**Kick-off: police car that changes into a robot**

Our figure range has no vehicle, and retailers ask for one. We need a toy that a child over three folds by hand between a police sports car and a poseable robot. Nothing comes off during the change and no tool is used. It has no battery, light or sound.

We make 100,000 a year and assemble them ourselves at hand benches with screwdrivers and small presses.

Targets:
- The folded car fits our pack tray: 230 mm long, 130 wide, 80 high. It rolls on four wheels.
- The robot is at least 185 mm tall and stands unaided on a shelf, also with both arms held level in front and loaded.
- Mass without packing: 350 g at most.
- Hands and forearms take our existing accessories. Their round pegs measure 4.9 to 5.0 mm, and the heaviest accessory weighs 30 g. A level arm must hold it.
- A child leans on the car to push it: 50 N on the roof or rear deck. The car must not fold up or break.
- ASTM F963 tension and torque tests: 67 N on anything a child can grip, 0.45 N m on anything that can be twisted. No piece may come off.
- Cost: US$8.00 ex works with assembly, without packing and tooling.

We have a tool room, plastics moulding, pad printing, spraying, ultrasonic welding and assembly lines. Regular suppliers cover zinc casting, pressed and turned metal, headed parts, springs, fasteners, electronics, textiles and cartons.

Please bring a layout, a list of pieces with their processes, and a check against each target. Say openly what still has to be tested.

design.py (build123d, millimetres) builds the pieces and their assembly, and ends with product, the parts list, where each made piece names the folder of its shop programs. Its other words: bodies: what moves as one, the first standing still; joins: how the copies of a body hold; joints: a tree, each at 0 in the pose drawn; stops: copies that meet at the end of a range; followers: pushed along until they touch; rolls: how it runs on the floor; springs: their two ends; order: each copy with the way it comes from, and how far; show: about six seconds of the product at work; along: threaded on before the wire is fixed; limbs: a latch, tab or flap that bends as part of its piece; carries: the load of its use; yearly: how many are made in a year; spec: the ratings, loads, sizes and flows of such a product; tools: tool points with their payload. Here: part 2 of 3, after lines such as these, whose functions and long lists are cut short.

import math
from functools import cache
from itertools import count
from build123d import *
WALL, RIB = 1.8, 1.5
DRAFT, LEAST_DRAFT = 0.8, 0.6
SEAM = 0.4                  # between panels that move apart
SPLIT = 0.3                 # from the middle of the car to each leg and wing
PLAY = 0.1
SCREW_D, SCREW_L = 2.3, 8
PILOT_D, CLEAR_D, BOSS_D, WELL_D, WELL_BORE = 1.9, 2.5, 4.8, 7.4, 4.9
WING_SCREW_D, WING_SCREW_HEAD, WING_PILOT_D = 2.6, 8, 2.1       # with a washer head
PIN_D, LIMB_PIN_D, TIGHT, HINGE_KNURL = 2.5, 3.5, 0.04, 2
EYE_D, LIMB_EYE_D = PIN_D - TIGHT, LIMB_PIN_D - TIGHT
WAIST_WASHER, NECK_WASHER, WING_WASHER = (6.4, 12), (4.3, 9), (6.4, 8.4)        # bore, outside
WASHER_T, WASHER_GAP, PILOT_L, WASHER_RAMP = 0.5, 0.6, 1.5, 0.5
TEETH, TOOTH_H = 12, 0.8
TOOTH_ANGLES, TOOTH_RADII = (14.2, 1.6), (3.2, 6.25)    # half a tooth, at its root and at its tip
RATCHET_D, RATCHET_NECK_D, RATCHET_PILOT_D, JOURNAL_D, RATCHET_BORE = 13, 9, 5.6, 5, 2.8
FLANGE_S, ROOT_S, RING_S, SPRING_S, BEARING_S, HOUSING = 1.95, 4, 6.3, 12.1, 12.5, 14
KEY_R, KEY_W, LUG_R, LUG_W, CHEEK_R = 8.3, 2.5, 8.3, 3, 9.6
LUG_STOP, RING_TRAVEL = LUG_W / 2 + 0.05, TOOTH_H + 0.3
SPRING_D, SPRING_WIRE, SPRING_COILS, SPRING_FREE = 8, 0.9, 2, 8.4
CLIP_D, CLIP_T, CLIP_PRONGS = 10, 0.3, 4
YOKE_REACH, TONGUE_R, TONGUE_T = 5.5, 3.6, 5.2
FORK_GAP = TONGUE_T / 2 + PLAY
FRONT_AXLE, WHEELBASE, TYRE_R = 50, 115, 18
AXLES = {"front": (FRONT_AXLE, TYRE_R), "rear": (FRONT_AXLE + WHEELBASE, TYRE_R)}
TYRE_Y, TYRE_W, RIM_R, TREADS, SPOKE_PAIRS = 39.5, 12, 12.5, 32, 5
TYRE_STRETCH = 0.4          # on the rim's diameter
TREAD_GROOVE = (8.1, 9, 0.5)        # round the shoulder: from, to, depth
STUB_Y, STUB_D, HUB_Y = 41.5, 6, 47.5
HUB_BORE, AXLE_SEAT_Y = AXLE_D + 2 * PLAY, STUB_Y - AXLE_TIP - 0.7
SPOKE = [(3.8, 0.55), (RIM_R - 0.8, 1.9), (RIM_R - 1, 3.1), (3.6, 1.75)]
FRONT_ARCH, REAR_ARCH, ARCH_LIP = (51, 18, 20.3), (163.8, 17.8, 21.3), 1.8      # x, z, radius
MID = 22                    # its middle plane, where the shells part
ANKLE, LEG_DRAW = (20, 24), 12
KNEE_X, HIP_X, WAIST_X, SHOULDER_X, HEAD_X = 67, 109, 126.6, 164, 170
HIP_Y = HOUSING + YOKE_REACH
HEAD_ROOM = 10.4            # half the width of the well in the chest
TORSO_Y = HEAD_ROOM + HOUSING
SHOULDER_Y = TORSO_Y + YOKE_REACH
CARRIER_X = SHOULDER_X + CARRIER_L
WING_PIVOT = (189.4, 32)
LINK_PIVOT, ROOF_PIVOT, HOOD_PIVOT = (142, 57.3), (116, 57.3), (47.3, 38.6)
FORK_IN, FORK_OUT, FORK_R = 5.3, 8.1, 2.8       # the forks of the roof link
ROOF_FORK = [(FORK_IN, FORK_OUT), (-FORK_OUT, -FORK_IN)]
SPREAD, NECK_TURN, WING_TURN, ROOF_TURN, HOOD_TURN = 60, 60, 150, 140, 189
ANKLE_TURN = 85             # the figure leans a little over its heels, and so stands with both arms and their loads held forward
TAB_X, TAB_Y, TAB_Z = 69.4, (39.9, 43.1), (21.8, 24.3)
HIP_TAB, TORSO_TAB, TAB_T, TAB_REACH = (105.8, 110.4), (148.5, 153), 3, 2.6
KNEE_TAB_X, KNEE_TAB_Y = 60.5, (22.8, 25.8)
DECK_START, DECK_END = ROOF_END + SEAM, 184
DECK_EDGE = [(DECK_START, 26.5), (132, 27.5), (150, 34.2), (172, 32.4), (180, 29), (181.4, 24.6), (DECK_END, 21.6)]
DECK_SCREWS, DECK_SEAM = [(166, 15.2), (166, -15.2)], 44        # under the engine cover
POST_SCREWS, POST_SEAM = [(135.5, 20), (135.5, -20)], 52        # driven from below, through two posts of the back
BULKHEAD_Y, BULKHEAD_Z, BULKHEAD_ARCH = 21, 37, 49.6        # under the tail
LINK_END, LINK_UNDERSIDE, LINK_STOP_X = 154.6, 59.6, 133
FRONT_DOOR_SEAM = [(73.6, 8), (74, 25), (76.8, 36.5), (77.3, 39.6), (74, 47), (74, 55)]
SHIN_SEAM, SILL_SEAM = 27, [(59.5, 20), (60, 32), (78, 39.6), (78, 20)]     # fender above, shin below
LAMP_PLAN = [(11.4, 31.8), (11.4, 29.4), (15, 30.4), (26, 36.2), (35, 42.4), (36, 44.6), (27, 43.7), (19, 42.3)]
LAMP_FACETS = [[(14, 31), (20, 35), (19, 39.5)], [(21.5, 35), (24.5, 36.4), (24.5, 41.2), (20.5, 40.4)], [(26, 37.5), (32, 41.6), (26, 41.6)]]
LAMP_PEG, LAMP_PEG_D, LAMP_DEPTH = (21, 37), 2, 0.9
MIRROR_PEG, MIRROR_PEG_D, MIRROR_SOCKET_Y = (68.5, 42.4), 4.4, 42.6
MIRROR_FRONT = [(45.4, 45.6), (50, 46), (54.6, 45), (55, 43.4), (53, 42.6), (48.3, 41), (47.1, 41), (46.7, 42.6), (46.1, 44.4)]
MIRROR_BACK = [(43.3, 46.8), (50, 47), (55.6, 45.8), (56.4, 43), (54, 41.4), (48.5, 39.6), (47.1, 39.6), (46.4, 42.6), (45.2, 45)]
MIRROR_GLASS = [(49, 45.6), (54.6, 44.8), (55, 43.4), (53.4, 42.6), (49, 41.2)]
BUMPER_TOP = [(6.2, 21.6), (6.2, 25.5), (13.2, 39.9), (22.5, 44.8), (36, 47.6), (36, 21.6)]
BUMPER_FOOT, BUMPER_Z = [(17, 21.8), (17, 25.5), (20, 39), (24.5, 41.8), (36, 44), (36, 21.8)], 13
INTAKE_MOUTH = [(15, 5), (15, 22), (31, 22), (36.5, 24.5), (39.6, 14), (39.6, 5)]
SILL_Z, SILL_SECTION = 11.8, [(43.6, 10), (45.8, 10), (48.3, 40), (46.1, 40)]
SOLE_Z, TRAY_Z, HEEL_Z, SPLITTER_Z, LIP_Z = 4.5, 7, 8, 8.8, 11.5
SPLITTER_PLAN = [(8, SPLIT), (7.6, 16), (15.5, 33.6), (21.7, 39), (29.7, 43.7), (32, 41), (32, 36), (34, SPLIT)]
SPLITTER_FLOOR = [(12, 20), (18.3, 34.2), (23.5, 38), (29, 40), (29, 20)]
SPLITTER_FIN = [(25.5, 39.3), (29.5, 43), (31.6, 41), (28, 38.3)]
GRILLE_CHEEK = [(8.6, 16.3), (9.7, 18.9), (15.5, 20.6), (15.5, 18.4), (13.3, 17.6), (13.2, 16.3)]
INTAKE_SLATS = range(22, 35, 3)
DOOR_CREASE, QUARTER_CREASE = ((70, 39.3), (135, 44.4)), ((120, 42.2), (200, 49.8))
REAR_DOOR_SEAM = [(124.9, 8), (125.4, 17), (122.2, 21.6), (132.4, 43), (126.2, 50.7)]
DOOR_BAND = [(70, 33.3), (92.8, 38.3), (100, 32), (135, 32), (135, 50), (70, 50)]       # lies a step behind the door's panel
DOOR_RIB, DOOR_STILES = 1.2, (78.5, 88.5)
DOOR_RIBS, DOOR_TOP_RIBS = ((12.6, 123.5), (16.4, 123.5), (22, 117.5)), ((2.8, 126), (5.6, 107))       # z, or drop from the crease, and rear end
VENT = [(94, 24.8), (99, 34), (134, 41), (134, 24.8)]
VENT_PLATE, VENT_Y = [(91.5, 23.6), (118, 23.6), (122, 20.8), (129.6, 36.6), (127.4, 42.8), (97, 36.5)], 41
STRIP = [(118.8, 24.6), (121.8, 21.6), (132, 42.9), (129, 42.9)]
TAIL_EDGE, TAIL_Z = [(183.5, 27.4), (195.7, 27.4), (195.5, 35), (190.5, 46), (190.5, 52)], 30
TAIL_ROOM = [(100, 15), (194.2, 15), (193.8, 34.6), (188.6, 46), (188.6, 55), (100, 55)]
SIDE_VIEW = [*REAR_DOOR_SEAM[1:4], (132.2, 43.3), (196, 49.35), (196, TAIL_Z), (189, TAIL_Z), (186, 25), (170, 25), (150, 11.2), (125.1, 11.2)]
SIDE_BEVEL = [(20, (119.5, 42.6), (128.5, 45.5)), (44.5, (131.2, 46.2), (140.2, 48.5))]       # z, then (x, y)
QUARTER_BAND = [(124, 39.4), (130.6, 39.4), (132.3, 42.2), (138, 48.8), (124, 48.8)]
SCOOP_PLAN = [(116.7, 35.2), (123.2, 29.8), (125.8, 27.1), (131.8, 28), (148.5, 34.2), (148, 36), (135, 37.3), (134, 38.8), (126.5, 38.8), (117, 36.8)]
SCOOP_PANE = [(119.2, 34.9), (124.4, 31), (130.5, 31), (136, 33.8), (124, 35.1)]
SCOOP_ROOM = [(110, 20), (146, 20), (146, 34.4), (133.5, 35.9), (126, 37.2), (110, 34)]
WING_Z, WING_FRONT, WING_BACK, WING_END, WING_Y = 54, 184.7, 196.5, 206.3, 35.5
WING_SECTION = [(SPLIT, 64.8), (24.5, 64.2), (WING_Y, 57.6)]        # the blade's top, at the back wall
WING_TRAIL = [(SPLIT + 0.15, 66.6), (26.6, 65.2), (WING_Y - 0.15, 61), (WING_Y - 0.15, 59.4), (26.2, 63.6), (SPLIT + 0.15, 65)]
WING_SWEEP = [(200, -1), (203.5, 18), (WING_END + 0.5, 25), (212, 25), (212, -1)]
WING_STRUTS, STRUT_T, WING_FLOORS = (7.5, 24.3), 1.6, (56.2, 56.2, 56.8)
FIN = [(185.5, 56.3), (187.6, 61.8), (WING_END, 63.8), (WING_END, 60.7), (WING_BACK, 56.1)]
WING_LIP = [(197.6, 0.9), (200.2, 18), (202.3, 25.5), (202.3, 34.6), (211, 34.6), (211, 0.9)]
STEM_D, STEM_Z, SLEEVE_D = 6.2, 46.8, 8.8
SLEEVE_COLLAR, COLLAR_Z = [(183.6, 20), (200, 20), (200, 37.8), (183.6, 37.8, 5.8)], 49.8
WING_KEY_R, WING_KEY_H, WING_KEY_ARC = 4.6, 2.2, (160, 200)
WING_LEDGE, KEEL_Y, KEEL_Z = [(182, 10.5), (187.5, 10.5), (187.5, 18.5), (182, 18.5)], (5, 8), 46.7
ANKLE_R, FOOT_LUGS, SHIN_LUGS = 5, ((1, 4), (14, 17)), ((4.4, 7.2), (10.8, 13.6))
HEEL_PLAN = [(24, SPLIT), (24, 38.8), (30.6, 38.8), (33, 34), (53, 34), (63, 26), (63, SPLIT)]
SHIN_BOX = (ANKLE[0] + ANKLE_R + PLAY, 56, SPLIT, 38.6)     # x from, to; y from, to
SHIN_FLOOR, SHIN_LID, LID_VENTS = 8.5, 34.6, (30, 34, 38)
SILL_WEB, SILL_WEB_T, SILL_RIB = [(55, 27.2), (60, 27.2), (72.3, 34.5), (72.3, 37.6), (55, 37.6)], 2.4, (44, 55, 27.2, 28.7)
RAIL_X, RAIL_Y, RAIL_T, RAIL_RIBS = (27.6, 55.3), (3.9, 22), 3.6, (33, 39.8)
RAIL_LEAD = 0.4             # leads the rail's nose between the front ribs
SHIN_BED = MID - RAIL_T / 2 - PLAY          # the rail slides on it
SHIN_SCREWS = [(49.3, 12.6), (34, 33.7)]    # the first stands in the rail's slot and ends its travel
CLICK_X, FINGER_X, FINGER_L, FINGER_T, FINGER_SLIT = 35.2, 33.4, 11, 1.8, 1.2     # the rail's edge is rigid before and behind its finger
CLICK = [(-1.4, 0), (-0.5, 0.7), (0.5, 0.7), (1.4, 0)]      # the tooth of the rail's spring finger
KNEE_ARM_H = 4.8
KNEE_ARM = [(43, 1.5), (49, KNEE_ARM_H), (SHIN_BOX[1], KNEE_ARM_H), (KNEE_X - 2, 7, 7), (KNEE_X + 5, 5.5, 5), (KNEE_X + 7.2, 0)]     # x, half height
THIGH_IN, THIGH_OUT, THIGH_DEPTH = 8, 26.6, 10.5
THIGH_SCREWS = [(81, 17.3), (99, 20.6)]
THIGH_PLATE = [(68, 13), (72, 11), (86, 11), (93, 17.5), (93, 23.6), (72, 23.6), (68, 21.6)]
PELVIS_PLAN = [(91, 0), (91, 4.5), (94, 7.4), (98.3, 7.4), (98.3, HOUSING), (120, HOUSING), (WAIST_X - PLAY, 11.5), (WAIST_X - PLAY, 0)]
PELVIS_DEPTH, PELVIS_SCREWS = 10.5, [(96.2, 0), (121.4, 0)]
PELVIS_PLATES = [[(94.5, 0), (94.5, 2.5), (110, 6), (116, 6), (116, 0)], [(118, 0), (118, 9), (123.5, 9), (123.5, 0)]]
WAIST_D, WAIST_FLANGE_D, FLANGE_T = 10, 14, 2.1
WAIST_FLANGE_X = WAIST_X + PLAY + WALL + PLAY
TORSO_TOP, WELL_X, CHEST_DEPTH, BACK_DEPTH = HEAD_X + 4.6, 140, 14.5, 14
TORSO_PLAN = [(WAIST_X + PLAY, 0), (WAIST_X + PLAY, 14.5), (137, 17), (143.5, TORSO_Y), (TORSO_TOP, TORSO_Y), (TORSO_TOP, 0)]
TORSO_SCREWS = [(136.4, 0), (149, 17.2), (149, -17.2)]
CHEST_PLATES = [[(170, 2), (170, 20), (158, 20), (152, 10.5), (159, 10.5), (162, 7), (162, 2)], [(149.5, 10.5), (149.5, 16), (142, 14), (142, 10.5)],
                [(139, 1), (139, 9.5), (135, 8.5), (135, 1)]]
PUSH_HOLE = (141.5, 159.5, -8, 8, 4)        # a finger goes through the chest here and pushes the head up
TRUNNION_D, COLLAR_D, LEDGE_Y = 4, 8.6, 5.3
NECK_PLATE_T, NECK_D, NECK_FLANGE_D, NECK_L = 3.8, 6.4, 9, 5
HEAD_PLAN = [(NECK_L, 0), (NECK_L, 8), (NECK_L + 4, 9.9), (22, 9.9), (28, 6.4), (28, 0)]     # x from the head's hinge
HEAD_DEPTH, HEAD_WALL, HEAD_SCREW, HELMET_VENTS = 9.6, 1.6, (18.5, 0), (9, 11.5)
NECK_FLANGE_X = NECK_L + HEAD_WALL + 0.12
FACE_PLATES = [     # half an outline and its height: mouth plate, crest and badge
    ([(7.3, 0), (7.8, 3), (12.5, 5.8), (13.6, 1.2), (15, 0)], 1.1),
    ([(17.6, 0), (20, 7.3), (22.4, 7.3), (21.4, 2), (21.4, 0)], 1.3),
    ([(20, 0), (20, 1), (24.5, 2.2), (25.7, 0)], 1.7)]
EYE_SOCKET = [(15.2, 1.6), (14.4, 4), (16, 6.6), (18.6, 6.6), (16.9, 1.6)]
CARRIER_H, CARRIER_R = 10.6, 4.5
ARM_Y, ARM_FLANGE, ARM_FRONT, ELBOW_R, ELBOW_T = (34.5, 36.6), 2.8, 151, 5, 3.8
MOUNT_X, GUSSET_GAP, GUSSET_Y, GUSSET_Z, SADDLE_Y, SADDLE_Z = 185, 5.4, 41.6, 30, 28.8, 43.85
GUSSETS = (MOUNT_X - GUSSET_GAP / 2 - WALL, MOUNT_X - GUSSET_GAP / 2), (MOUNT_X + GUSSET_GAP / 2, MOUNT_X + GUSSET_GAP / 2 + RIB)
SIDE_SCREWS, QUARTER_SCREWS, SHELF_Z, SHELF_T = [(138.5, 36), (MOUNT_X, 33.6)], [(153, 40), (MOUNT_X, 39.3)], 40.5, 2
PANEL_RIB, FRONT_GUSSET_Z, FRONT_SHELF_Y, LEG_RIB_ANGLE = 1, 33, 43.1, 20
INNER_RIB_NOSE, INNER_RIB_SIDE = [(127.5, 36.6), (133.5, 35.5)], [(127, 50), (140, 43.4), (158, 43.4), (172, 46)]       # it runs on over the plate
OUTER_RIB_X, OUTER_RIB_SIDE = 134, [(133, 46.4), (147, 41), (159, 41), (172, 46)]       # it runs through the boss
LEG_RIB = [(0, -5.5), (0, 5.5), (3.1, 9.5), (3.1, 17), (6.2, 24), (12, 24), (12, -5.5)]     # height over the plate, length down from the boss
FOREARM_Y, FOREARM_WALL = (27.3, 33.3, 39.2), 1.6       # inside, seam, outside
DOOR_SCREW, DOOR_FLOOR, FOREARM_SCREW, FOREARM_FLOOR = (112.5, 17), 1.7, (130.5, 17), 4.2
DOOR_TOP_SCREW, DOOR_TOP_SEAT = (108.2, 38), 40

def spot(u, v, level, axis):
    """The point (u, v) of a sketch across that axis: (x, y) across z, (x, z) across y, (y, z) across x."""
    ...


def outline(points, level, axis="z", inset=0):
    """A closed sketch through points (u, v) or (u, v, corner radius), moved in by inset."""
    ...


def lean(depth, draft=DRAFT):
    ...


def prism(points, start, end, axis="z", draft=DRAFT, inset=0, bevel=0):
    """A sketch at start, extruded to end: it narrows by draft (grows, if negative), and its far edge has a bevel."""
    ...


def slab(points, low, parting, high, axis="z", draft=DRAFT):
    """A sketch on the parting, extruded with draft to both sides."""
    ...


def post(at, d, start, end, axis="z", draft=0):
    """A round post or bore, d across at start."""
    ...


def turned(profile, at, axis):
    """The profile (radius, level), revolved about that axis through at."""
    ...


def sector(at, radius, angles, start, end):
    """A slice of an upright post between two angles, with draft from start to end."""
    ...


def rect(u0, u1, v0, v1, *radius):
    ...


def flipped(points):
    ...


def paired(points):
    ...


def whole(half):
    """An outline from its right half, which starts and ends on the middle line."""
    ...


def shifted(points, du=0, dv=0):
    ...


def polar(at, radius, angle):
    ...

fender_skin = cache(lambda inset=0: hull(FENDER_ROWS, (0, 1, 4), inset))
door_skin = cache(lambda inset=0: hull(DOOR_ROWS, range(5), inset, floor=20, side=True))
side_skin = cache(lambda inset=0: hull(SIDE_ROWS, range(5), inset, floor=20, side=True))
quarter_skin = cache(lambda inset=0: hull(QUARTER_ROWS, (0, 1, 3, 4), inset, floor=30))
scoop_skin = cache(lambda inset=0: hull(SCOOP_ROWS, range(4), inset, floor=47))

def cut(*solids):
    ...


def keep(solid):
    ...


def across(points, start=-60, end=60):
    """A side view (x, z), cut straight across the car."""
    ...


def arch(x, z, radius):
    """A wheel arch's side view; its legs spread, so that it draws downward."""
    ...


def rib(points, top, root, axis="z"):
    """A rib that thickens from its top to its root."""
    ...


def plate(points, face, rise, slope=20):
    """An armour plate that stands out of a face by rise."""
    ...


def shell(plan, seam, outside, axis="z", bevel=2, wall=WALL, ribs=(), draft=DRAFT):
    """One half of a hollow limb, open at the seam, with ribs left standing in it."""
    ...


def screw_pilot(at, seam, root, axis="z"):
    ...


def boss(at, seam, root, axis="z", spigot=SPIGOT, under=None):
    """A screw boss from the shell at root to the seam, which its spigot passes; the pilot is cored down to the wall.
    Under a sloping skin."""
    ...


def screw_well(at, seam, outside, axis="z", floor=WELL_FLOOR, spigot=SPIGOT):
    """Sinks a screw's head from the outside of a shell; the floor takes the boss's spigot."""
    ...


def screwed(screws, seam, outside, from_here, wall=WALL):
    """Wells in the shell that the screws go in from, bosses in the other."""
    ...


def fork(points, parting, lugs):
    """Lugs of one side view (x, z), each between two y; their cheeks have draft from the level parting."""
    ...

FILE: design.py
@cache
def make_headlamp_right():
    with BuildPart() as lamp:
        add(fender_skin(-0.2) & prism(LAMP_PLAN, 24, 48, draft=LEAST_DRAFT, inset=0.3))
        add([fender_skin(-0.55) & prism(plan, 28, 48, draft=LEAST_DRAFT) for plan in LAMP_FACETS])
        cut(fender_skin(LAMP_DEPTH - 0.05))
        add(post(LAMP_PEG, LAMP_PEG_D, 32, 38) & fender_skin(0.3))
    return lamp.part


@cache
def make_mirror_right():
    x, tip = MIRROR_PEG[0], MIRROR_SOCKET_Y + 0.4
    with BuildPart() as housing:
        add(Solid.make_loft([outline(MIRROR_FRONT, x - 3.5, "x"), outline(MIRROR_BACK, x, "x"), outline(MIRROR_BACK, x + 3, "x", 0.35)], ruled=True))
        cut(prism(MIRROR_GLASS, x + 4, x - 0.5, "x", draft=2))
        add(turned([(0, tip), (MIRROR_PEG_D / 2, tip + 0.2), (MIRROR_PEG_D / 2, 48), (0, 48)], MIRROR_PEG, "y"))
    return housing.part


def foot_blank():
    (x, z), (shin_x, _, _, shin_y) = ANKLE, SHIN_BOX
    ahead = [(0, SPLIT), (0, 50), (40, 50), (40, shin_y), (shin_x - 0.3, shin_y), (shin_x - 0.3, SPLIT)]
    top, tilt = z + ANKLE_R + PLAY, lean(ANKLE_R, 90 - ANKLE_TURN)
    lug = [(x - ANKLE_R - 0.3, HEEL_Z - 1), (x - ANKLE_R, top + tilt), (x + ANKLE_R - 0.05, top - tilt, ANKLE_R + 0.3), (x + ANKLE_R + 0.25, HEEL_Z - 1)]
    with BuildPart() as foot:
        add(prism(SPLITTER_PLAN, SOLE_Z, SPLITTER_Z, draft=12) & prism(ahead, SOLE_Z - 1, 12))
        add(prism(HEEL_PLAN, SOLE_Z, HEEL_Z, draft=2))      # the heel lies under the shin
        cut(prism(SPLITTER_FLOOR, SPLITTER_Z + 1, TRAY_Z - 0.2, draft=15), prism(rect(13.6, 26, -1, 18.3), SPLITTER_Z + 1, HEEL_Z))
        add(prism(SPLITTER_FIN, SOLE_Z, LIP_Z, draft=4))
        add(prism(rect(8.8, 13.4, SPLIT + 0.6, 17.2), SOLE_Z, LIP_Z))       # the grille's lip, wall and cheek
        add(prism(rect(11.4, 13.3, SPLIT + 0.7, 17), SOLE_Z, 23.5))
        add(prism(GRILLE_CHEEK, SOLE_Z, 22))
        add(prism(rect(23.2, 24.7, 19.6, 36), TRAY_Z - 1, 18))              # the intake's back wall and slats
        add([prism(rect(22.4, 23.8, y, y + 1.3), TRAY_Z - 1, 17.5) for y in INTAKE_SLATS])
        add(fork(lug, HEEL_Z - 2, FOOT_LUGS))               # the shin stops on their backs and on their tops
        add(prism(rect(x + 2.4, x + ANKLE_R - 0.3, FOOT_LUGS[0][1] - 1, FOOT_LUGS[1][0] + 1), TRAY_Z, 12.8))      # a web ties them together
    return foot.part


def grille_slot(start=5):
    return prism(rect(2.5, 14, TRAY_Z, 10), start, 11, "x", draft=0)


@cache
def make_foot_right():
    with BuildPart() as foot:
        add(foot_blank())
        cut(grille_slot(), post(ANKLE, LIMB_EYE_D, 0, 18, "y"))
    return foot.part


def bumper(inset=0):
    reach = 0.1 if inset else 0
    return Solid.make_loft([outline(BUMPER_FOOT, BUMPER_Z - reach, inset=inset), outline(BUMPER_TOP, SHIN_SEAM + reach, inset=inset)], ruled=True)


def tab_window(end=75):
    (y0, y1), (z0, z1) = TAB_Y, TAB_Z
    return prism(rect(y0 - 2 * PLAY, y1 + 2 * PLAY, z0 - PLAY, z1 + PLAY), TAB_X + 1.5, end, "x", draft=0)


@cache
def make_shin_right():
    (x0, x1, y0, y1), (ax, az), axle = SHIN_BOX, ANKLE, FRONT_AXLE
    box, floor, guide_y = rect(x0, x1, y0, y1), SHIN_FLOOR + 1, RAIL_Y[1] + PLAY
    sill = [(66, SILL_Z), (66, 34.45), (76.6, 39), *shifted(FRONT_DOOR_SEAM[2:0:-1], -SEAM / 2), (73.4, SILL_Z)]
    lug = [(x0 + 1, SHIN_SEAM), (x0 - 1, SHIN_SEAM), (ax, az + 4.2), (ax - 4.1, az + 3, 3), (ax - 4.1, az - 4.2, 3.5), (x0 + 1, az - 10)]
    r, core = STUB_D / 2, STUB_D / 2 - RIB
    stub = [(axle - r - 0.15, SHIN_SEAM), (axle - r, TYRE_R - r, r - 0.1), (axle + r, TYRE_R - r, r - 0.1), (axle + r + 0.15, SHIN_SEAM)]
    notch = [(u, v + 0.06) if v else (0.97 * u, PLAY) for u, v in CLICK]
    guide = [(x0 + 1, guide_y), *shifted(notch, CLICK_X, RAIL_Y[1]), *shifted(notch, CLICK_X + LEG_DRAW, RAIL_Y[1]), (x1 - 1, guide_y), (x1 - 1, guide_y + 2.1), (x0 + 1, guide_y + 2.1)]
    with BuildPart() as shin:
        add(bumper() - bumper(2))
        cut(prism(INTAKE_MOUTH, 0, x0 + 1, "x", draft=0))
        add(across(sill) & prism(SILL_SECTION, 60, 80, "x", draft=0))
        cut(across(arch(*FRONT_ARCH)))
        # Walls of the wheel well, and the shin's box with ankle lugs and axle boss
        add(prism(rect(28.4, 30.2, y1 - 1, 47), BUMPER_Z, SHIN_SEAM, draft=LEAST_DRAFT) & bumper(0.8))
        add(prism(rect(x1 - 1, 72.6, y1 - WALL, y1), SHIN_SEAM, SILL_Z, draft=LEAST_DRAFT))
        add(prism(rect(71.8, 73.3, y1 - WALL + 0.3, 45.5), SILL_Z, SHIN_SEAM, draft=LEAST_DRAFT))
        add(prism(SILL_WEB, SHIN_SEAM, SHIN_SEAM - SILL_WEB_T))
        add(prism(box, SHIN_SEAM, SHIN_FLOOR))
        cut(prism(box, SHIN_SEAM + 1, SHIN_FLOOR + WALL, inset=WALL))
        add(rib(rect(*SILL_RIB), SHIN_SEAM, floor))
        add(fork(lug, az + 6, SHIN_LUGS))
        add(rib(rect(x0 + 1, RAIL_X[0] - 0.35, y0 + 1, RAIL_Y[1] + 1), SHIN_SEAM, floor))      # a thicker wall and two gussets back the lugs
        add([rib(rect(x0 + 1, RAIL_RIBS[0] + 0.5, y - 0.3 - RIB, y - 0.3), SHIN_BED, floor) for _, y in SHIN_LUGS])
        add(across(stub) & prism(rect(40, 60, y1 - 1, STUB_Y + 0.05), SHIN_SEAM, 10, draft=LEAST_DRAFT))
        add(rib(rect(axle - r, axle + r, 33.5, y1 - 1), TYRE_R + r, floor))
        cut(prism(rect(axle - core, axle + core, y1 - 0.3, STUB_Y - RIB), SHIN_SEAM + 1, TYRE_R + r), prism(rect(axle - core, axle + core, 35, y1 - RIB), SHIN_FLOOR - 1, TYRE_R - r))
        cut(tab_window())
        # The rail's guides, the outer notched for each end of the draw, the inner carried on by the length of the draw; its bed; its way out
        add(rib(rect(x1 - 1, RAIL_X[1] + LEG_DRAW, RAIL_Y[0] - 2.2, RAIL_Y[0]), SHIN_SEAM, SHIN_BED + 0.3))
        add([rib(plan, MID + 2.5, floor) for plan in (guide, rect(x0 + 1, x1 - 1, y0 + 1, RAIL_Y[0] - PLAY))])
        add([rib(rect(x, x + RIB, y0 + 1, RAIL_Y[1] + 1), SHIN_BED, floor) for x in RAIL_RIBS])
        cut(prism(rect(x1 - 2.2, x1 + LEG_DRAW + 1, RAIL_Y[0] - 0.15, RAIL_Y[1] + 0.15), SHIN_SEAM + 1, SHIN_BED, draft=LEAST_DRAFT))
        cut(prism(rect(x1 - 2.2, x1 + 1, RAIL_Y[0] - 0.05, THIGH_IN), SHIN_SEAM, MID - KNEE_ARM_H - 0.2, draft=LEAST_DRAFT))
        screwed(SHIN_SCREWS, SHIN_BED, SHIN_FLOOR, True)
        cut(post(AXLES["front"], EYE_D, AXLE_SEAT_Y, 50, "y"), post(ANKLE, LIMB_EYE_D, 0, 18, "y"))
    return shin.part


# Door and shoulder

@cache
def make_door_right():
    view = [*shifted(FRONT_DOOR_SEAM[:0:-1], SEAM / 2), (73.9, SILL_Z), (124.7, SILL_Z), *shifted(REAR_DOOR_SEAM[1:], -SEAM), (120, 55)]
    strip_notch = [STRIP[0], *shifted(STRIP[1:2], 1, -1), (140, 46), (130.5, 46)]
    (y0, y1), (z0, z1), lead = TAB_Y, TAB_Z, 0.7
    tab_plan = [(TAB_X, y0 + lead), (TAB_X + lead, y0), (77, y0), (81.2, 44.1), (74.3, 45.3), (74.3, y1 + 0.5), (TAB_X + lead + 0.5, y1 + 0.5), (TAB_X, y1 - lead)]
    tab_side = [(TAB_X - 0.1, z0 + lead), (TAB_X + 2 * lead, z0), (85, z0), (85, z1), (TAB_X + 2 * lead, z1), (TAB_X - 0.1, z1 - lead)]
    seat_y, front = FOREARM_Y[2] + 0.05, DOOR_STILES[0] + 0.2
    ribs = [rib(rect(front, end, z, z + DOOR_RIB), seat_y, 48, "y") for z, end in DOOR_RIBS]
    ribs += [rib([door_crease(x, rise) for x, rise in rect(front, end, -drop, DOOR_RIB - drop)], VENT_Y + 0.05, 48, "y") for drop, end in DOOR_TOP_RIBS]
    ribs += [rib(rect(x, x + DOOR_RIB, DOOR_RIBS[0][0] + 0.3, door_crease(x, -2)[1]), VENT_Y + 0.3, 48, "y") for x in DOOR_STILES]
    with BuildPart() as door:
        add(door_skin() & prism(view, 50, 40, "y", draft=LEAST_DRAFT))
        cut(door_skin(WALL), prism(DOOR_BAND, 50, 44, "y", draft=LEAST_DRAFT) - door_skin(0.4))
        add([solid & door_skin(1) for solid in ribs])       # they bear on the forearm behind both screws
        add(boss(DOOR_TOP_SCREW, DOOR_TOP_SEAT, 46.3, "y", spigot=0, under=door_skin(0.9)))
        cut(*(prism(side, 39.8, 50, "y", draft=LEAST_DRAFT, inset=-PLAY) for side in ([*DOOR_CREASE, (135, 60), (70, 60)], VENT)))
        cut(prism(strip_notch, 40, 50, "y", draft=LEAST_DRAFT, inset=-2 * PLAY))
        add(prism(tab_plan, 10, 30, draft=0) & prism(tab_side, 46, 39, "y", draft=LEAST_DRAFT))     # drawing the legs out frees this tab
        cut(prism(rect(60, 74.45, z0 - 0.6, z1 + 0.6), 50, y1, "y", draft=LEAST_DRAFT))
        add(boss(DOOR_SCREW, FOREARM_Y[1] + RIB, 44.6, "y", spigot=0))
        cut(screw_pilot(DOOR_SCREW, FOREARM_Y[1] + RIB, 44.6, "y"), screw_pilot(DOOR_TOP_SCREW, DOOR_TOP_SEAT, 46.3, "y"))
    return door.part


@cache
def make_side_right():
    view, well, roots = prism(SIDE_VIEW, 49, 25, "y", draft=LEAST_DRAFT), arch(*REAR_ARCH), (45.6, 43.5)
    (height, tip), (_, head) = LEG_RIB[-2:]
    leg_rib = rib(rect(-PANEL_RIB / 2, PANEL_RIB / 2, head, tip), 0, height, "y") & prism(LEG_RIB, -PANEL_RIB, PANEL_RIB, "x", draft=0)
    with BuildPart() as panel:
        add(side_skin() & view)
        add(side_skin(-0.5) & prism(well, 44, 52, "y", draft=0, inset=-ARCH_LIP) & view)
        keep(prism([(110, 40), (180, 40), (186, TAIL_EDGE[1][1]), *TAIL_EDGE[1:], (110, 52)], 5, 55, draft=0))
        cut((side_skin(WALL) & prism(TAIL_ROOM, 0, 60, draft=0)) - prism(well, 43.6, 52, "y", draft=-1, inset=-1.4))    # a flange stays round the arch
        cut(prism(well, 42, 52, "y", draft=-1))
        cut(Solid.make_loft([outline([edge, back, (edge[0], 52)], z) for z, edge, back in SIDE_BEVEL], ruled=True))
        add([boss(at, ARM_Y[1], root, "y", spigot=0) for at, root in zip(SIDE_SCREWS, roots)])
        add(Location(spot(*SIDE_SCREWS[0], ARM_Y[1], "y"), (0, 180 + LEG_RIB_ANGLE, 0)) * leg_rib & side_skin(1))
        cut(*(screw_pilot(at, ARM_Y[1], root, "y") for at, root in zip(SIDE_SCREWS, roots)))
    return panel.part

@cache
def make_quarter_right():
    plan = prism([(124, 34), (140, 34), *shifted(DECK_EDGE[2:5], 0, SEAM), *TAIL_EDGE, (124, 52)], 41, 58, draft=LEAST_DRAFT)
    first, last = WING_KEY_ARC
    over_door = [(110, 30), *REAR_DOOR_SEAM[3:], (124.5, 51.1), (110, 51.1)]
    (front, rear), (px, py), boss_y, roots = GUSSETS, WING_PIVOT, QUARTER_SCREWS[1][1], (48.9, 50.6)
    feet = [rib(rect(*front, SADDLE_Y + 0.7, boss_y), SADDLE_Z + PLAY, 53), rib(rect(front[0] + 0.4, rear[1], boss_y - 1, GUSSET_Y - 0.3), SHELF_Z, 53)]
    ties = [rib(rect(MOUNT_X - RIB / 2, px, py, boss_y), COLLAR_Z, 53),
            rib(rect(front[1] - 1, px - STEM_D / 2 - 0.6, py - RIB, py + RIB), STEM_Z + WASHER_GAP + 0.4, 53)]
    (sx, sy), t, inner_y, end = QUARTER_SCREWS[0], PANEL_RIB / 2, INNER_RIB_NOSE[-1][1], sum(front) / 2
    runs = ([*INNER_RIB_NOSE, (end, inner_y)], INNER_RIB_SIDE), ([(OUTER_RIB_X, sy), (end, sy)], OUTER_RIB_SIDE)
    ribs = [rib(shifted(run, 0, -t) + shifted(run[::-1], 0, t), SHELF_Z, 54) & across([*edge, (px, edge[-1][1]), (px, 55), (edge[0][0], 55)]) for run, edge in runs]
    ribs += [rib(rect(sx - t, sx + t, inner_y, sy), INNER_RIB_SIDE[1][1], 53)]
    rib_room = quarter_skin(1) + (scoop_skin(1) & prism(SCOOP_PLAN, 46, 65, inset=0.3))
    with BuildPart() as quarter:
        add(quarter_skin() & plan)
        add(scoop_skin() & prism(SCOOP_PLAN, 46, 65, draft=LEAST_DRAFT))
        add(post(WING_PIVOT, 9.6, 52.5, WING_Z - 0.02) & plan)      # the pad that the wing turns on
        cut((quarter_skin(WALL) & prism(TAIL_ROOM, 30, 60)) + (scoop_skin(WALL) & prism(SCOOP_ROOM, 45, 65)))
        cut(across([*QUARTER_CREASE, (200, 30), (120, 30)]), across(over_door), prism(SCOOP_PANE, 65, 50, draft=LEAST_DRAFT) - scoop_skin(0.6))
        cut(prism(QUARTER_BAND, 56, 40, draft=LEAST_DRAFT) - quarter_skin(0.5))
        add([boss(at, SHELF_Z, root, spigot=0, under=quarter_skin(1)) for at, root in zip(QUARTER_SCREWS, roots)])
        # The wing's sleeve, on whose end the wave washer presses, with its collar, a rib and the track of the wing's key
        add(post(WING_PIVOT, SLEEVE_D, STEM_Z + WASHER_GAP, COLLAR_Z + 0.5, draft=-DRAFT))
        add(rib(SLEEVE_COLLAR, COLLAR_Z, 53) & plan & quarter_skin(1))
        add(rib(rect(WING_PIVOT[0] - RIB / 2, WING_PIVOT[0] + RIB / 2, WING_PIVOT[1], 44), COLLAR_Z - 0.5, 53) & quarter_skin(1.1))
        add([solid & quarter_skin(1) for solid in feet + ties])     # its feet on the upper arm, tied to the sleeve
        add([solid & rib_room for solid in ribs])
        cut(*(screw_pilot(at, SHELF_Z, root) for at, root in zip(QUARTER_SCREWS, roots)))
        cut(post(WING_PIVOT, STEM_D + 2 * PLAY, WING_Z, 40, draft=LEAST_DRAFT))
        cut(sector(WING_PIVOT, WING_KEY_R + 0.3, (first - 1, last + WING_TURN + 1), WING_Z + 0.1, WING_Z - WING_KEY_H - 2 * PLAY))
    return quarter.part


def wing_blank():
    base = lambda x, drop: outline([*shifted(WING_SECTION, 0, -drop), (WING_Y, WING_Z), (SPLIT, WING_Z)], x, "x", lean(x - WING_BACK, LEAST_DRAFT))
    root = outline(WING_SECTION + shifted(WING_SECTION[::-1], 0, -2.6), WING_BACK, "x")
    (a, b), t = WING_STRUTS, STRUT_T / 2
    bays = [((-2, 62), (a - t, 62)), ((a + t, 62), (b - t, 61.7)), ((b + t, 61), (28.8, 58.8))]
    nose, under = DECK_END - 2.4, BULKHEAD_ARCH - PLAY
    keel = [(nose, KEEL_Z + 0.2), (nose, under - 0.6), (nose + 0.8, under - 0.05), (WING_FRONT + 0.2, under), (WING_FRONT + 0.3, WING_Z + 1), (WING_BACK, WING_Z + 1), (WING_BACK, KEEL_Z)]
    blade = Solid.make_loft([root, outline(WING_TRAIL, WING_END, "x")], ruled=True)
    with BuildPart() as wing:
        add(Solid.make_loft([base(WING_FRONT, 1.4), base(WING_BACK, 0)], ruled=True))
        cut(across([(WING_FRONT - 1, WING_Z + 1), (190, 62), (190.4, 70), (WING_FRONT - 1, 70)]))       # rake of the struts
        add(blade)
        add(Pos(0, 0, 0.5) * blade & prism(WING_LIP, 50, 70, draft=0))
        add(across(keel) & prism(rect(*KEEL_Y, 40, 60), WING_BACK, nose - 1, "x", LEAST_DRAFT))
        cut(prism(WING_SWEEP, 50, 70, draft=0))
        add(across(FIN) & prism(rect(WING_Y - 0.4, WING_Y + 1.6, 50, 70), WING_FRONT, 210, "x", -LEAST_DRAFT))
        for (inner, outer), floor in zip(bays, WING_FLOORS):
            cut(prism([(inner[0], floor), (outer[0], floor), outer, inner], WING_FRONT - 1, WING_BACK - WALL, "x"))
    return wing.part


def wing_pilot():
    return post(WING_PIVOT, WING_PILOT_D, STEM_Z - 0.1, STEM_Z + SCREW_L + 0.8, draft=0.55)


@cache
def make_wing_right():
    with BuildPart() as wing:
        add(wing_blank())
        add([post(WING_PIVOT, STEM_D, WING_Z + 0.5, STEM_Z, draft=LEAST_DRAFT), sector(WING_PIVOT, WING_KEY_R, WING_KEY_ARC, WING_Z + 0.5, WING_Z - WING_KEY_H)])
        cut(wing_pilot())
    return wing.part


# Wheel: its axis is z, and its inner face lies at 0

@cache
def tyre_blank():
    parting, lip, bore = 4, 1.4, RIM_R - TYRE_STRETCH / 2
    with BuildPart() as tyre:
        with BuildSketch(Plane.XZ):
            Polygon((bore - 0.07, lip), (RIM_R - 1.2, lip), (RIM_R - 1.2, 0), (TYRE_R - 1.2, 0), (TYRE_R - 0.15, 1.2), (TYRE_R, parting), (TYRE_R - 0.15, 9), (TYRE_R - 0.9, 11),
                    (TYRE_R - 2.4, TYRE_W), (RIM_R + 1.3, TYRE_W), (RIM_R + 1, TYRE_W - 0.4), (bore + 0.05, TYRE_W - 0.4), align=None)
        revolve(axis=Axis.Z)
        cut(turned([(13.9, -1), (16.2, -1), (16, 8), (14.1, 8)], (0, 0), "z"))      # cored from the inner face
        with PolarLocations(0, TREADS):     # the cross grooves run straight
            cut(prism(rect(TYRE_R - 0.75, TYRE_R + 1, -0.6, 0.6), TYRE_W + 1, parting + 1, draft=LEAST_DRAFT) + prism(rect(TYRE_R - 1.9, TYRE_R + 1, -0.7, 0.7), TYRE_W + 1, 10.3, draft=0))
        with PolarLocations(0, TREADS, 180 / TREADS):
            cut(prism(rect(TYRE_R - 0.7, TYRE_R + 1, -0.6, 0.6), -1, parting - 1, draft=LEAST_DRAFT))
    return tyre.part


def tread_groove():
    start, end, depth = TREAD_GROOVE
    floor = TYRE_R - 0.15 - depth
    return turned([(floor, start), (TYRE_R + 1, start - 0.8), (TYRE_R + 1, end + 0.8), (floor, end)], (0, 0), "z")


@cache
def make_tyre():
    with BuildPart() as tyre:
        add(tyre_blank())
        cut(tread_groove())
    return tyre.part


@cache
def make_rim():
    hub, stub = HUB_Y - TYRE_Y - 0.15, STUB_Y - TYRE_Y + 0.15       # 0.3 of end play
    barrel = [(RIM_R - 1.4, 5), (RIM_R - 1.3, 1.4), (RIM_R - 0.07, 1.4), (RIM_R + 0.05, 11.3), (RIM_R - 1, 11.3), (RIM_R - 1.6, 6.6)]
    brake_disc = [(8.2, 6.6), (8, 7.6), (6.4, 7.6), (6.2, 8.2)]
    hollow_hub = [(4.6, 8.2), (4.4, 11.2), (4, 11.6), (3.3, 11.6), (3, 11.2), (2.8, hub), (HUB_BORE / 2, hub), (HUB_BORE / 2, stub), (3.6, stub), (3.7, 5)]
    with BuildPart() as rim:
        with BuildSketch(Plane.XZ):
            Polygon(*barrel, *brake_disc, *hollow_hub, align=None)
        revolve(axis=Axis.Z)
        with PolarLocations(0, SPOKE_PAIRS):
            add([prism(plan, 6, 10.9, draft=1) for plan in paired(SPOKE)])
    return rim.part


# Ratchet: its axis is z, which runs into the housing from 0 at the outside

def teeth(root, way, phase=0):
    half_root, half_tip = (math.tan(math.radians(a)) for a in TOOTH_ANGLES)
    section = lambda r: outline([(-r * half_root, root), (r * half_root, root), (r * half_tip, root + way * TOOTH_H), (-r * half_tip, root + way * TOOTH_H)], r, "x")
    tooth = Solid.make_loft([section(r) for r in TOOTH_RADII], ruled=True)
    return [tooth.rotate(Axis.Z, phase + 360 * k / TEETH) for k in range(TEETH)]


def rotor_body():
    """Neck, flange and stop lug; the flange is slightly coned, so that it also draws sideways."""
    with BuildPart() as rotor:
        with BuildSketch(Plane.XZ):
            Polygon((0, -0.3), (RATCHET_NECK_D / 2, -0.3), (RATCHET_NECK_D / 2, FLANGE_S - 0.08), (RATCHET_D / 2, FLANGE_S), (RATCHET_D / 2, ROOT_S), (0, ROOT_S), align=None)
        revolve(axis=Axis.Z)
        add(prism(rect(RATCHET_D / 2 - 1, LUG_R, -LUG_W / 2, LUG_W / 2), FLANGE_S + 0.05, ROOT_S - 0.05, draft=0))
    return rotor.part


def rotor_pilot():
    """Ring and spring ride on it; the clip is pushed up to its shoulder, and its journal runs in the housing's inner wall."""
    r, journal, end = RATCHET_PILOT_D / 2, JOURNAL_D / 2, HOUSING - PLAY
    return turned([(0, ROOT_S), (r, ROOT_S), (r - lean(SPRING_S - ROOT_S, LEAST_DRAFT), SPRING_S), (journal, SPRING_S), (journal, end - 0.3), (journal - 0.2, end), (0, end)], (0, 0), "z")


def rotor_bore(end=0.9):
    return post((0, 0), RATCHET_BORE, HOUSING + 1, end, draft=LEAST_DRAFT)


def housing_at(x, y, inward, lug=1):
    return Plane((x, y, MID), x_dir=(lug, 0, 0), z_dir=(0, inward, 0)).location


def ratchet_cheeks(x, y, inward, side, outside):
    """Two ribs beside a ratchet's ring, which take its keys."""
    near, span = RATCHET_D / 2 + 0.2, (y + inward * (ROOT_S + 0.35), y + inward * (BEARING_S + 0.5))
    return [rib(rect(x + way * near, x + way * CHEEK_R, *span), MID - side, outside) for way in (1, -1)]


def ratchet_seats(x, y, inward, side):
    """Half bores for a rotor's neck and journal, and the way in which the ring's keys slide."""
    s = lambda depth: y + inward * depth
    cut(post((x, MID), RATCHET_NECK_D + 2 * PLAY, s(-1), s(WALL + 0.3), "y"), post((x, MID), JOURNAL_D + 2 * PLAY, s(BEARING_S - 0.5), s(HOUSING + 0.2), "y"))
    cut(prism(rect(x - KEY_R - 0.15, x + KEY_R + 0.15, s(ROOT_S), s(RING_S + RING_TRAVEL)), MID - side, MID + side * (KEY_W / 2 + PLAY), draft=0))


@cache
def make_yoke():
    top, end = 0.05, 0.05 - YOKE_REACH - TONGUE_R
    tongue = [(-TONGUE_R, top), (TONGUE_R, top), (TONGUE_R - 0.1, end, TONGUE_R - 0.2), (0.1 - TONGUE_R, end, TONGUE_R - 0.2)]
    with BuildPart() as yoke:
        add(rotor_body())
        cut(post((0, 0), RATCHET_D, -1, top))
        add(across(tongue) & prism(rect(-6, 6, -TONGUE_T / 2, TONGUE_T / 2), 1, end - 1, draft=LEAST_DRAFT))
        add([rotor_pilot(), *teeth(ROOT_S, 1)])
        cut(rotor_bore(-1.6), post((0, -YOKE_REACH), LIMB_EYE_D, -5, 5, "y"))
    return yoke.part


@cache
def make_ratchet_ring():
    face = ROOT_S + TOOTH_H + 0.05
    with BuildPart() as ring:
        with BuildSketch(Plane.XY.offset(face)):
            Circle(RATCHET_D / 2)
            Rectangle(2 * KEY_R, KEY_W)
            Circle(RATCHET_PILOT_D / 2 + PLAY, mode=Mode.SUBTRACT)
        extrude(amount=RING_S - face)
        add(teeth(face, -1, 180 / TEETH))
    return ring.part


@cache
def make_spring():
    with BuildPart() as spring:
        with BuildSketch():
            Circle(SPRING_D / 2)
            Circle(SPRING_D / 2 - SPRING_WIRE, mode=Mode.SUBTRACT)
        extrude(amount=SPRING_S - RING_S)
    return spring.part


@cache
def make_ratchet_clip():
    with BuildPart() as clip:
        with BuildSketch():
            Circle(CLIP_D / 2)
            Circle((JOURNAL_D - TIGHT) / 2, mode=Mode.SUBTRACT)
            with PolarLocations(JOURNAL_D / 2, CLIP_PRONGS):
                Rectangle(1.6, 0.8, mode=Mode.SUBTRACT)
        extrude(amount=CLIP_T)
    return clip.part


# Leg

KNEE = housing_at(KNEE_X, THIGH_IN, 1)


def knee_link_blank():
    (x0, x1), (y0, y1), (sx, sy), r = RAIL_X, RAIL_Y, SHIN_SCREWS[0], BOSS_D / 2
    rail = [(x0 + 0.6, y0), (x1, y0), (x1, y1), *shifted(CLICK[::-1], CLICK_X, y1), (x0 + 0.6, y1), (x0, y1 - 0.6), (x0, y0 + 0.6)]
    slot = rect(sx - LEG_DRAW - r - PLAY, sx + r + PLAY, sy - r - 0.15, sy + r + 0.15, r)
    back, root = y1 - FINGER_T, CLICK_X + FINGER_L
    finger_slit = [(FINGER_X - FINGER_SLIT, y1 + 2), (FINGER_X - FINGER_SLIT, back - FINGER_SLIT, 0.8), (root, back - FINGER_SLIT, 0.5), (root, back, 0.5), (FINGER_X, back), (FINGER_X, y1 + 2)]
    lead_in = [(x0 - 1, RAIL_T / 2 - RAIL_LEAD - 1), (x0 + RAIL_LEAD + 1, RAIL_T / 2 + 1), (x0 - 1, RAIL_T / 2 + 1)]
    with BuildPart() as link:
        add(slab(rail, MID - RAIL_T / 2, MID, MID + RAIL_T / 2, draft=LEAST_DRAFT))
        cut(*(across(shifted(side, 0, MID)) for side in paired(lead_in)))
        add(across(shifted(flipped(KNEE_ARM) + KNEE_ARM[-2::-1], 0, MID)) & slab(rect(40, 80, y0 + PLAY, THIGH_IN - 0.25), MID - 8, MID, MID + 8, draft=LEAST_DRAFT))
        add(KNEE * rotor_body())
        cut(*(slab(plan, MID - 3, MID, MID + 3, draft=-LEAST_DRAFT) for plan in (slot, finger_slit)))
    return link.part


@cache
def make_knee_link():
    with BuildPart() as link:
        add(knee_link_blank())
        add([KNEE * solid for solid in (rotor_pilot(), *teeth(ROOT_S, 1))])
        cut(KNEE * rotor_bore())
    return link.part


def tab_slot(x0, x1, wall_y, side, k=1):
    """Half the slot for a locking tab, through a side wall at its seam."""
    return prism(rect(x0, x1, k * (wall_y - TAB_REACH - 0.6), k * (wall_y + 1)), MID - side, MID + side * (TAB_T / 2 + 0.05), draft=LEAST_DRAFT)


def lock_tab(xs, root_y, wall_y):
    """A locking tab of the arm, which has its full thickness where it enters that wall."""
    return prism(rect(*xs, MID - TAB_T / 2, MID + TAB_T / 2), root_y, wall_y - TAB_REACH, "y", LEAST_DRAFT, inset=-lean(root_y - wall_y, LEAST_DRAFT), bevel=0.6)


def thigh(side):
    """side: 1 for the front shell, -1 for the back, which the screws go in from. Two flats at the hip end the spread on the pelvis."""
    outside, end, inner = MID + side * THIGH_DEPTH, KNEE_X - THIGH_DEPTH, HOUSING + 1.5 * PLAY
    heel = (HIP_X + (HIP_Y - inner) * math.tan(math.radians(SPREAD / 2)), inner)
    plan = [(end, THIGH_IN), (88, THIGH_IN), (94.6, inner), (*heel, 5.2), polar(heel, 9, SPREAD), (HIP_X + 3.5, THIGH_OUT), (end, THIGH_OUT)]
    knee_side = [(end - 4, MID - side * 4), (end - 4, MID + side * 0.2), (end + 10.3, outside + side * 4), (130, outside + side * 4), (130, MID - side * 4)]
    knee = lambda inset: prism(knee_side, 0, 40, "y", draft=0, inset=inset)
    track, clear, tie_x = (THIGH_IN + 1, THIGH_IN + ROOT_S + 0.5), RATCHET_D / 2 + 0.3, THIGH_SCREWS[1][0]
    ribs = [rib(rect(KNEE_X - CHEEK_R - 0.2, KNEE_X + CHEEK_R + 0.2, THIGH_IN + BEARING_S, THIGH_IN + HOUSING), MID - side, outside),
            *ratchet_cheeks(KNEE_X, THIGH_IN, 1, side, outside), post((HIP_X, HIP_Y), 7.6, MID - side, outside, draft=-LEAST_DRAFT)]
    if side > 0:    # the rotor's lug stops here with the knee bent
        ribs += [rib(rect(KNEE_X - 4.2, KNEE_X - LUG_STOP, *track), MID + clear, outside)]
    else:           # and here with the knee straight
        ribs += [rib(rect(KNEE_X + clear, KNEE_X + 9, *track), MID - LUG_STOP, outside), rib(rect(tie_x - 1.7, tie_x + 1.7, 0, 40), MID - side, outside)]
    with BuildPart() as half:
        add(prism(plan, MID, outside, bevel=1.6) & knee(0))
        cut((prism(plan, MID - side * 0.5, outside - side * WALL, inset=WALL, bevel=0.5) & knee(WALL)).cut(*ribs))
        ratchet_seats(KNEE_X, THIGH_IN, 1, side)
        cut(prism(rect(HIP_X - TONGUE_R - 0.5, HIP_X + 12, HOUSING - 1, HIP_Y + TONGUE_R + 0.6), MID - side, MID + side * FORK_GAP, draft=LEAST_DRAFT))
        cut(post((HIP_X, HIP_Y), LIMB_EYE_D, MID + side * (FORK_GAP - 0.2), outside + side, draft=-LEAST_DRAFT))
        cut(tab_slot(HIP_TAB[0] - 0.5, HIP_X + 12, THIGH_OUT, side))
        screwed(THIGH_SCREWS, MID, outside, side < 0)
        if side > 0:
            cut(prism(rect(end - 1, KNEE_TAB_X + 0.4, KNEE_TAB_Y[0] - 0.4, THIGH_OUT + 1), MID - 1, outside + 1, draft=-LEAST_DRAFT))      # the fender's heel lies here
            add(plate(THIGH_PLATE, outside, 0.8))
    return half.part


@cache
def make_thigh_front_right():
    return thigh(1)


@cache
def make_thigh_back_right():
    return thigh(-1)


# Pelvis, torso and head

def stem(neck_d, flange_d, start, at, washer):
    """The profile of a stem along x: a flange whose faces are coned for draft, and a pilot for the wave washer."""
    end, pilot = at + FLANGE_T, washer[0] / 2 - PLAY
    return [(0, start), (neck_d / 2, start), (neck_d / 2, at - 0.06), (flange_d / 2, at), (flange_d / 2, end - 0.06),
            (pilot, end), (pilot, end + PILOT_L - 0.06), (0, end + PILOT_L)]


def washer_ramp(wall, seam, way=1):
    return [(wall - way * 0.2, seam - 2), (wall + way * WASHER_RAMP, seam), (wall - way * 0.2, seam + 2)]


def stem_seats(at, neck_d, start, flange_x, washer):
    """Half bores for a stem's neck, and for its pilot in the wall that the washer bears on."""
    behind = flange_x + FLANGE_T + WASHER_GAP
    cut(post(at, neck_d + 2 * PLAY, start - 1, flange_x + 0.2, "x"), post(at, washer[0], behind - 0.3, behind + RIB + 0.2, "x"))
    cut(across(washer_ramp(behind, at[1]), -washer[1] / 2 - 0.2, washer[1] / 2 + 0.2))


def stem_lug(flange_d, at):
    return rect(at + 0.05, at + FLANGE_T - 0.17, flange_d / 2 - 1, flange_d / 2 + 2)


def pelvis(side):
    outside, r, floor = MID + side * PELVIS_DEPTH, WAIST_D / 2 - WALL, WAIST_FLANGE_X + FLANGE_T - RIB
    core = [(0, WAIST_X), (r, WAIST_X + 0.15), (r, floor - 0.15), (0, floor)]       # hollows the waist's stem
    ribs = [rib(rect(PELVIS_PLAN[0][0], WAIST_X, BEARING_S - HOUSING, HOUSING - BEARING_S), MID - side, outside)]      # it ties both screw bosses to the walls, and both journals run in it
    for way in (1, -1):     # cheeks, and the stop of each hip's swing
        ribs += ratchet_cheeks(HIP_X, way * HOUSING, -way, side, outside)
        ribs += [rib(rect(HIP_X + LUG_STOP, HIP_X + 4.2, way * (HOUSING - 1), way * (HOUSING - ROOT_S - 0.3)), MID + side * (RATCHET_D / 2 + 0.3), outside)]
    with BuildPart() as half:
        shell(whole(PELVIS_PLAN), MID, outside, bevel=1.6, ribs=ribs)
        for way in (1, -1):
            ratchet_seats(HIP_X, way * HOUSING, -way, side)
        screwed(PELVIS_SCREWS, MID, outside, side < 0)
        add(turned(stem(WAIST_D, WAIST_FLANGE_D, WAIST_X - 1, WAIST_FLANGE_X, WAIST_WASHER), (0, MID), "x") & prism(rect(100, 140, -9, 9), MID, outside))
        cut(turned(core, (0, MID), "x"))
        add(prism(stem_lug(WAIST_FLANGE_D, WAIST_FLANGE_X), MID, MID + side * LUG_W / 2, draft=0))
        if side > 0:
            add([plate(whole(plan), outside, 1) for plan in PELVIS_PLATES])
    return half.part


def make_pelvis_front():
    return pelvis(1)


def make_pelvis_back():
    return pelvis(-1)


def torso(side, outside):
    """What chest and back share: the shell with the head's well, both shoulder ratchets and the waist's bearing."""
    behind, clear = WAIST_FLANGE_X + FLANGE_T + WASHER_GAP, WAIST_FLANGE_D / 2 + 0.3
    plans = [rect(WELL_X - RIB, TORSO_TOP, -HEAD_ROOM - RIB, HEAD_ROOM + RIB), rect(behind, behind + RIB, -20, 20), rect(behind + 1, WELL_X - 1, -1.9, 1.9)]
    ribs = [rib(plan, MID - side, outside) for plan in plans]
    ribs += [cheek for way in (1, -1) for cheek in ratchet_cheeks(SHOULDER_X, way * TORSO_Y, -way, side, outside)]
    if side < 0:    # the waist's lug stops on these
        ribs += [rib(plan, MID - LUG_STOP, outside) for plan in paired(rect(WAIST_X + 1, behind + 0.5, clear, clear + 2))]
    shell(whole(TORSO_PLAN), MID, outside, ribs=ribs)
    for way in (1, -1):
        ratchet_seats(SHOULDER_X, way * TORSO_Y, -way, side)
        cut(post((HEAD_X, MID), TRUNNION_D + 2 * PLAY, way * (HEAD_ROOM - 1), way * (HEAD_ROOM + RIB + 0.3), "y"))
        cut(prism(washer_ramp(way * HEAD_ROOM, MID, way), HEAD_X - NECK_WASHER[1] / 2 - 0.2, TORSO_TOP + 1, "x", draft=0))
        cut(tab_slot(TORSO_TAB[0] - 1.1, TORSO_TAB[1] + 0.6, TORSO_Y, side, way))
    stem_seats((0, MID), WAIST_D, WAIST_X, WAIST_FLANGE_X, WAIST_WASHER)


@cache
def make_chest():
    outside = MID - CHEST_DEPTH
    ledge = rect(2 * HEAD_X - TORSO_TOP + 0.2, TORSO_TOP - 0.4, LEDGE_Y, LEDGE_Y + WALL)
    with BuildPart() as chest:
        torso(-1, outside)
        cut(prism(rect(WELL_X, TORSO_TOP - WALL, -HEAD_ROOM, HEAD_ROOM), MID + 1, outside + WALL, draft=LEAST_DRAFT))
        cut(prism(rect(TORSO_TOP - WALL - 1, TORSO_TOP + 1, -HEAD_ROOM, HEAD_ROOM), MID + 1, MID - 4, draft=LEAST_DRAFT))
        for plan in paired(ledge):      # the neck plate lies on these, stowed and raised
            add(rib(plan, MID - NECK_PLATE_T / 2 - 0.05, outside + 1) - across(rect(TORSO_TOP - 1.2, 180, 0, MID - 5)))
        screwed(TORSO_SCREWS, MID, outside, False)
        add([plate(plan, outside, -1.2) for half in CHEST_PLATES for plan in paired(half)])
        cut(prism(rect(*PUSH_HOLE), outside + WALL + 0.2, outside - 0.2, draft=-10))
    return chest.part


@cache
def make_back():
    outside, (px, pz) = MID + BACK_DEPTH, LINK_PIVOT
    tower = [(129.4, outside - 1), (WELL_X + 0.5, outside - 1), (WELL_X + 1, 50), (px + FORK_R, pz - 1.5), (px + FORK_R - 0.1, pz + FORK_R, 2.6), (130.6, pz + 2)]
    with BuildPart() as back:
        torso(1, outside)
        add(fork(tower, outside - 2, ROOF_FORK))
        # The link rests on this wall with the roof down, and its tail meets it with the roof up.
        add(prism(rect(LINK_STOP_X - WALL, LINK_STOP_X + 0.25, -FORK_IN - 1, FORK_IN + 1), outside - 1, LINK_UNDERSIDE - PLAY, draft=LEAST_DRAFT))
        screwed(TORSO_SCREWS, MID, outside, True)
        cut(prism(rect(WELL_X, TORSO_TOP + 1, -HEAD_ROOM, HEAD_ROOM), MID - 1, 46, draft=LEAST_DRAFT))
        add([boss(at, DECK_SEAM, outside - 0.5, spigot=0) for at in DECK_SCREWS])
        for at in POST_SCREWS:
            screw_well(at, POST_SEAM, MID - 1.2)
        cut(post(LINK_PIVOT, EYE_D, -10, 10, "y"))
    return back.part


@cache
def make_neck_plate():
    """Like the head, it is drawn upright, with the hinge at its origin."""
    half, face, end = NECK_PLATE_T / 2, HEAD_ROOM - WASHER_GAP, HEAD_ROOM + RIB - PLAY
    trunnion = [(0, end), (-TRUNNION_D / 2, end - 0.1), (-TRUNNION_D / 2, face), (-COLLAR_D / 2, face - 0.05), (-COLLAR_D / 2, face - RIB), (0.1 - half, face - RIB - 0.05)]
    with BuildPart() as neck:
        with BuildSketch():     # the trunnions, each with a collar for its wave washer
            Polygon(*trunnion, *flipped(trunnion[::-1]), align=None)
        revolve(axis=Axis.Y)
        add(slab(rect(-0.3, NECK_L - 0.3, 0.5 - face, face - 0.5), -half, 0, half))
        add(turned(stem(NECK_D, NECK_FLANGE_D, 2.2, NECK_FLANGE_X, NECK_WASHER), (0, 0), "x"))
        add(prism(stem_lug(NECK_FLANGE_D, NECK_FLANGE_X), -1, 1, draft=0))
        cut(slab(rect(3.2, NECK_FLANGE_X + 0.6, -0.9, 0.9), -6, 0, 6, draft=-LEAST_DRAFT))      # cores the neck
    return neck.part


def head(side):
    """One shell of the head, with the neck's bearing and one stop of its turn."""
    outside, behind, clear = side * HEAD_DEPTH, NECK_FLANGE_X + FLANGE_T + WASHER_GAP, NECK_FLANGE_D / 2 + 0.3
    lug_side = polar((0, 0), 1.05, NECK_TURN + 90)
    stop = [polar(lug_side, clear, NECK_TURN), polar(lug_side, HEAD_DEPTH, NECK_TURN), (-1.3, 8.8), (-0.6, clear)]
    ribs = [rib(rect(behind, behind + RIB, -11, 11), -side, outside), prism(stop if side > 0 else flipped(stop), NECK_L + 1, behind + 0.5, "x", draft=0)]
    shell(whole(HEAD_PLAN), 0, outside, wall=HEAD_WALL, ribs=ribs)
    stem_seats((0, 0), NECK_D, NECK_L, NECK_FLANGE_X, NECK_WASHER)
    screwed([HEAD_SCREW], 0, outside, side > 0, wall=HEAD_WALL)


@cache
def make_face():
    with BuildPart() as face:
        head(-1)
        add([plate(whole(plan), -HEAD_DEPTH, -rise, 15) for plan, rise in FACE_PLATES])
        cut(*(prism(plan, -HEAD_DEPTH - 1, 0.6 - HEAD_DEPTH, draft=10) for plan in paired(EYE_SOCKET)))
    return face.part


@cache
def make_helmet():
    with BuildPart() as helmet:
        head(1)
        cut(*(prism(rect(x, x + 1.2, -5.5, 5.5), HEAD_DEPTH + 1, HEAD_DEPTH - 0.5, draft=0) for x in HELMET_VENTS))
    return helmet.part


# Arm

@cache
def make_carrier():
    """Its square corners end both quarter turns: one on the torso's side, one on the upper arm's plate."""
    near, y = YOKE_REACH - 1.5 * PLAY, SHOULDER_Y
    plan = [(SHOULDER_X - near - 0.03, y - near, near - 0.1), (CARRIER_X + CARRIER_R + 0.03, y - near),
            (CARRIER_X + CARRIER_R - 0.08, y + CARRIER_R, CARRIER_R - 0.1), (SHOULDER_X - near + 0.08, y + CARRIER_R)]
    with BuildPart() as carrier:
        for way in (1, -1):     # two cheeks, and the web between them
            add(prism(plan, 0, 40, draft=0) & slab(rect(150, 200, MID + way * FORK_GAP, MID + way * CARRIER_H / 2), y - 7, y, y + 7, "y", LEAST_DRAFT))
        add(prism(rect(SHOULDER_X + TONGUE_R + 0.4, CARRIER_X - 3.2, MID - FORK_GAP - 1, MID + FORK_GAP + 1), y - WALL / 2, y + WALL / 2, "y", draft=0))
        cut(post((SHOULDER_X, y), LIMB_EYE_D, 0, 40), post((CARRIER_X, y), LIMB_EYE_D, 0, 40))
    return carrier.part
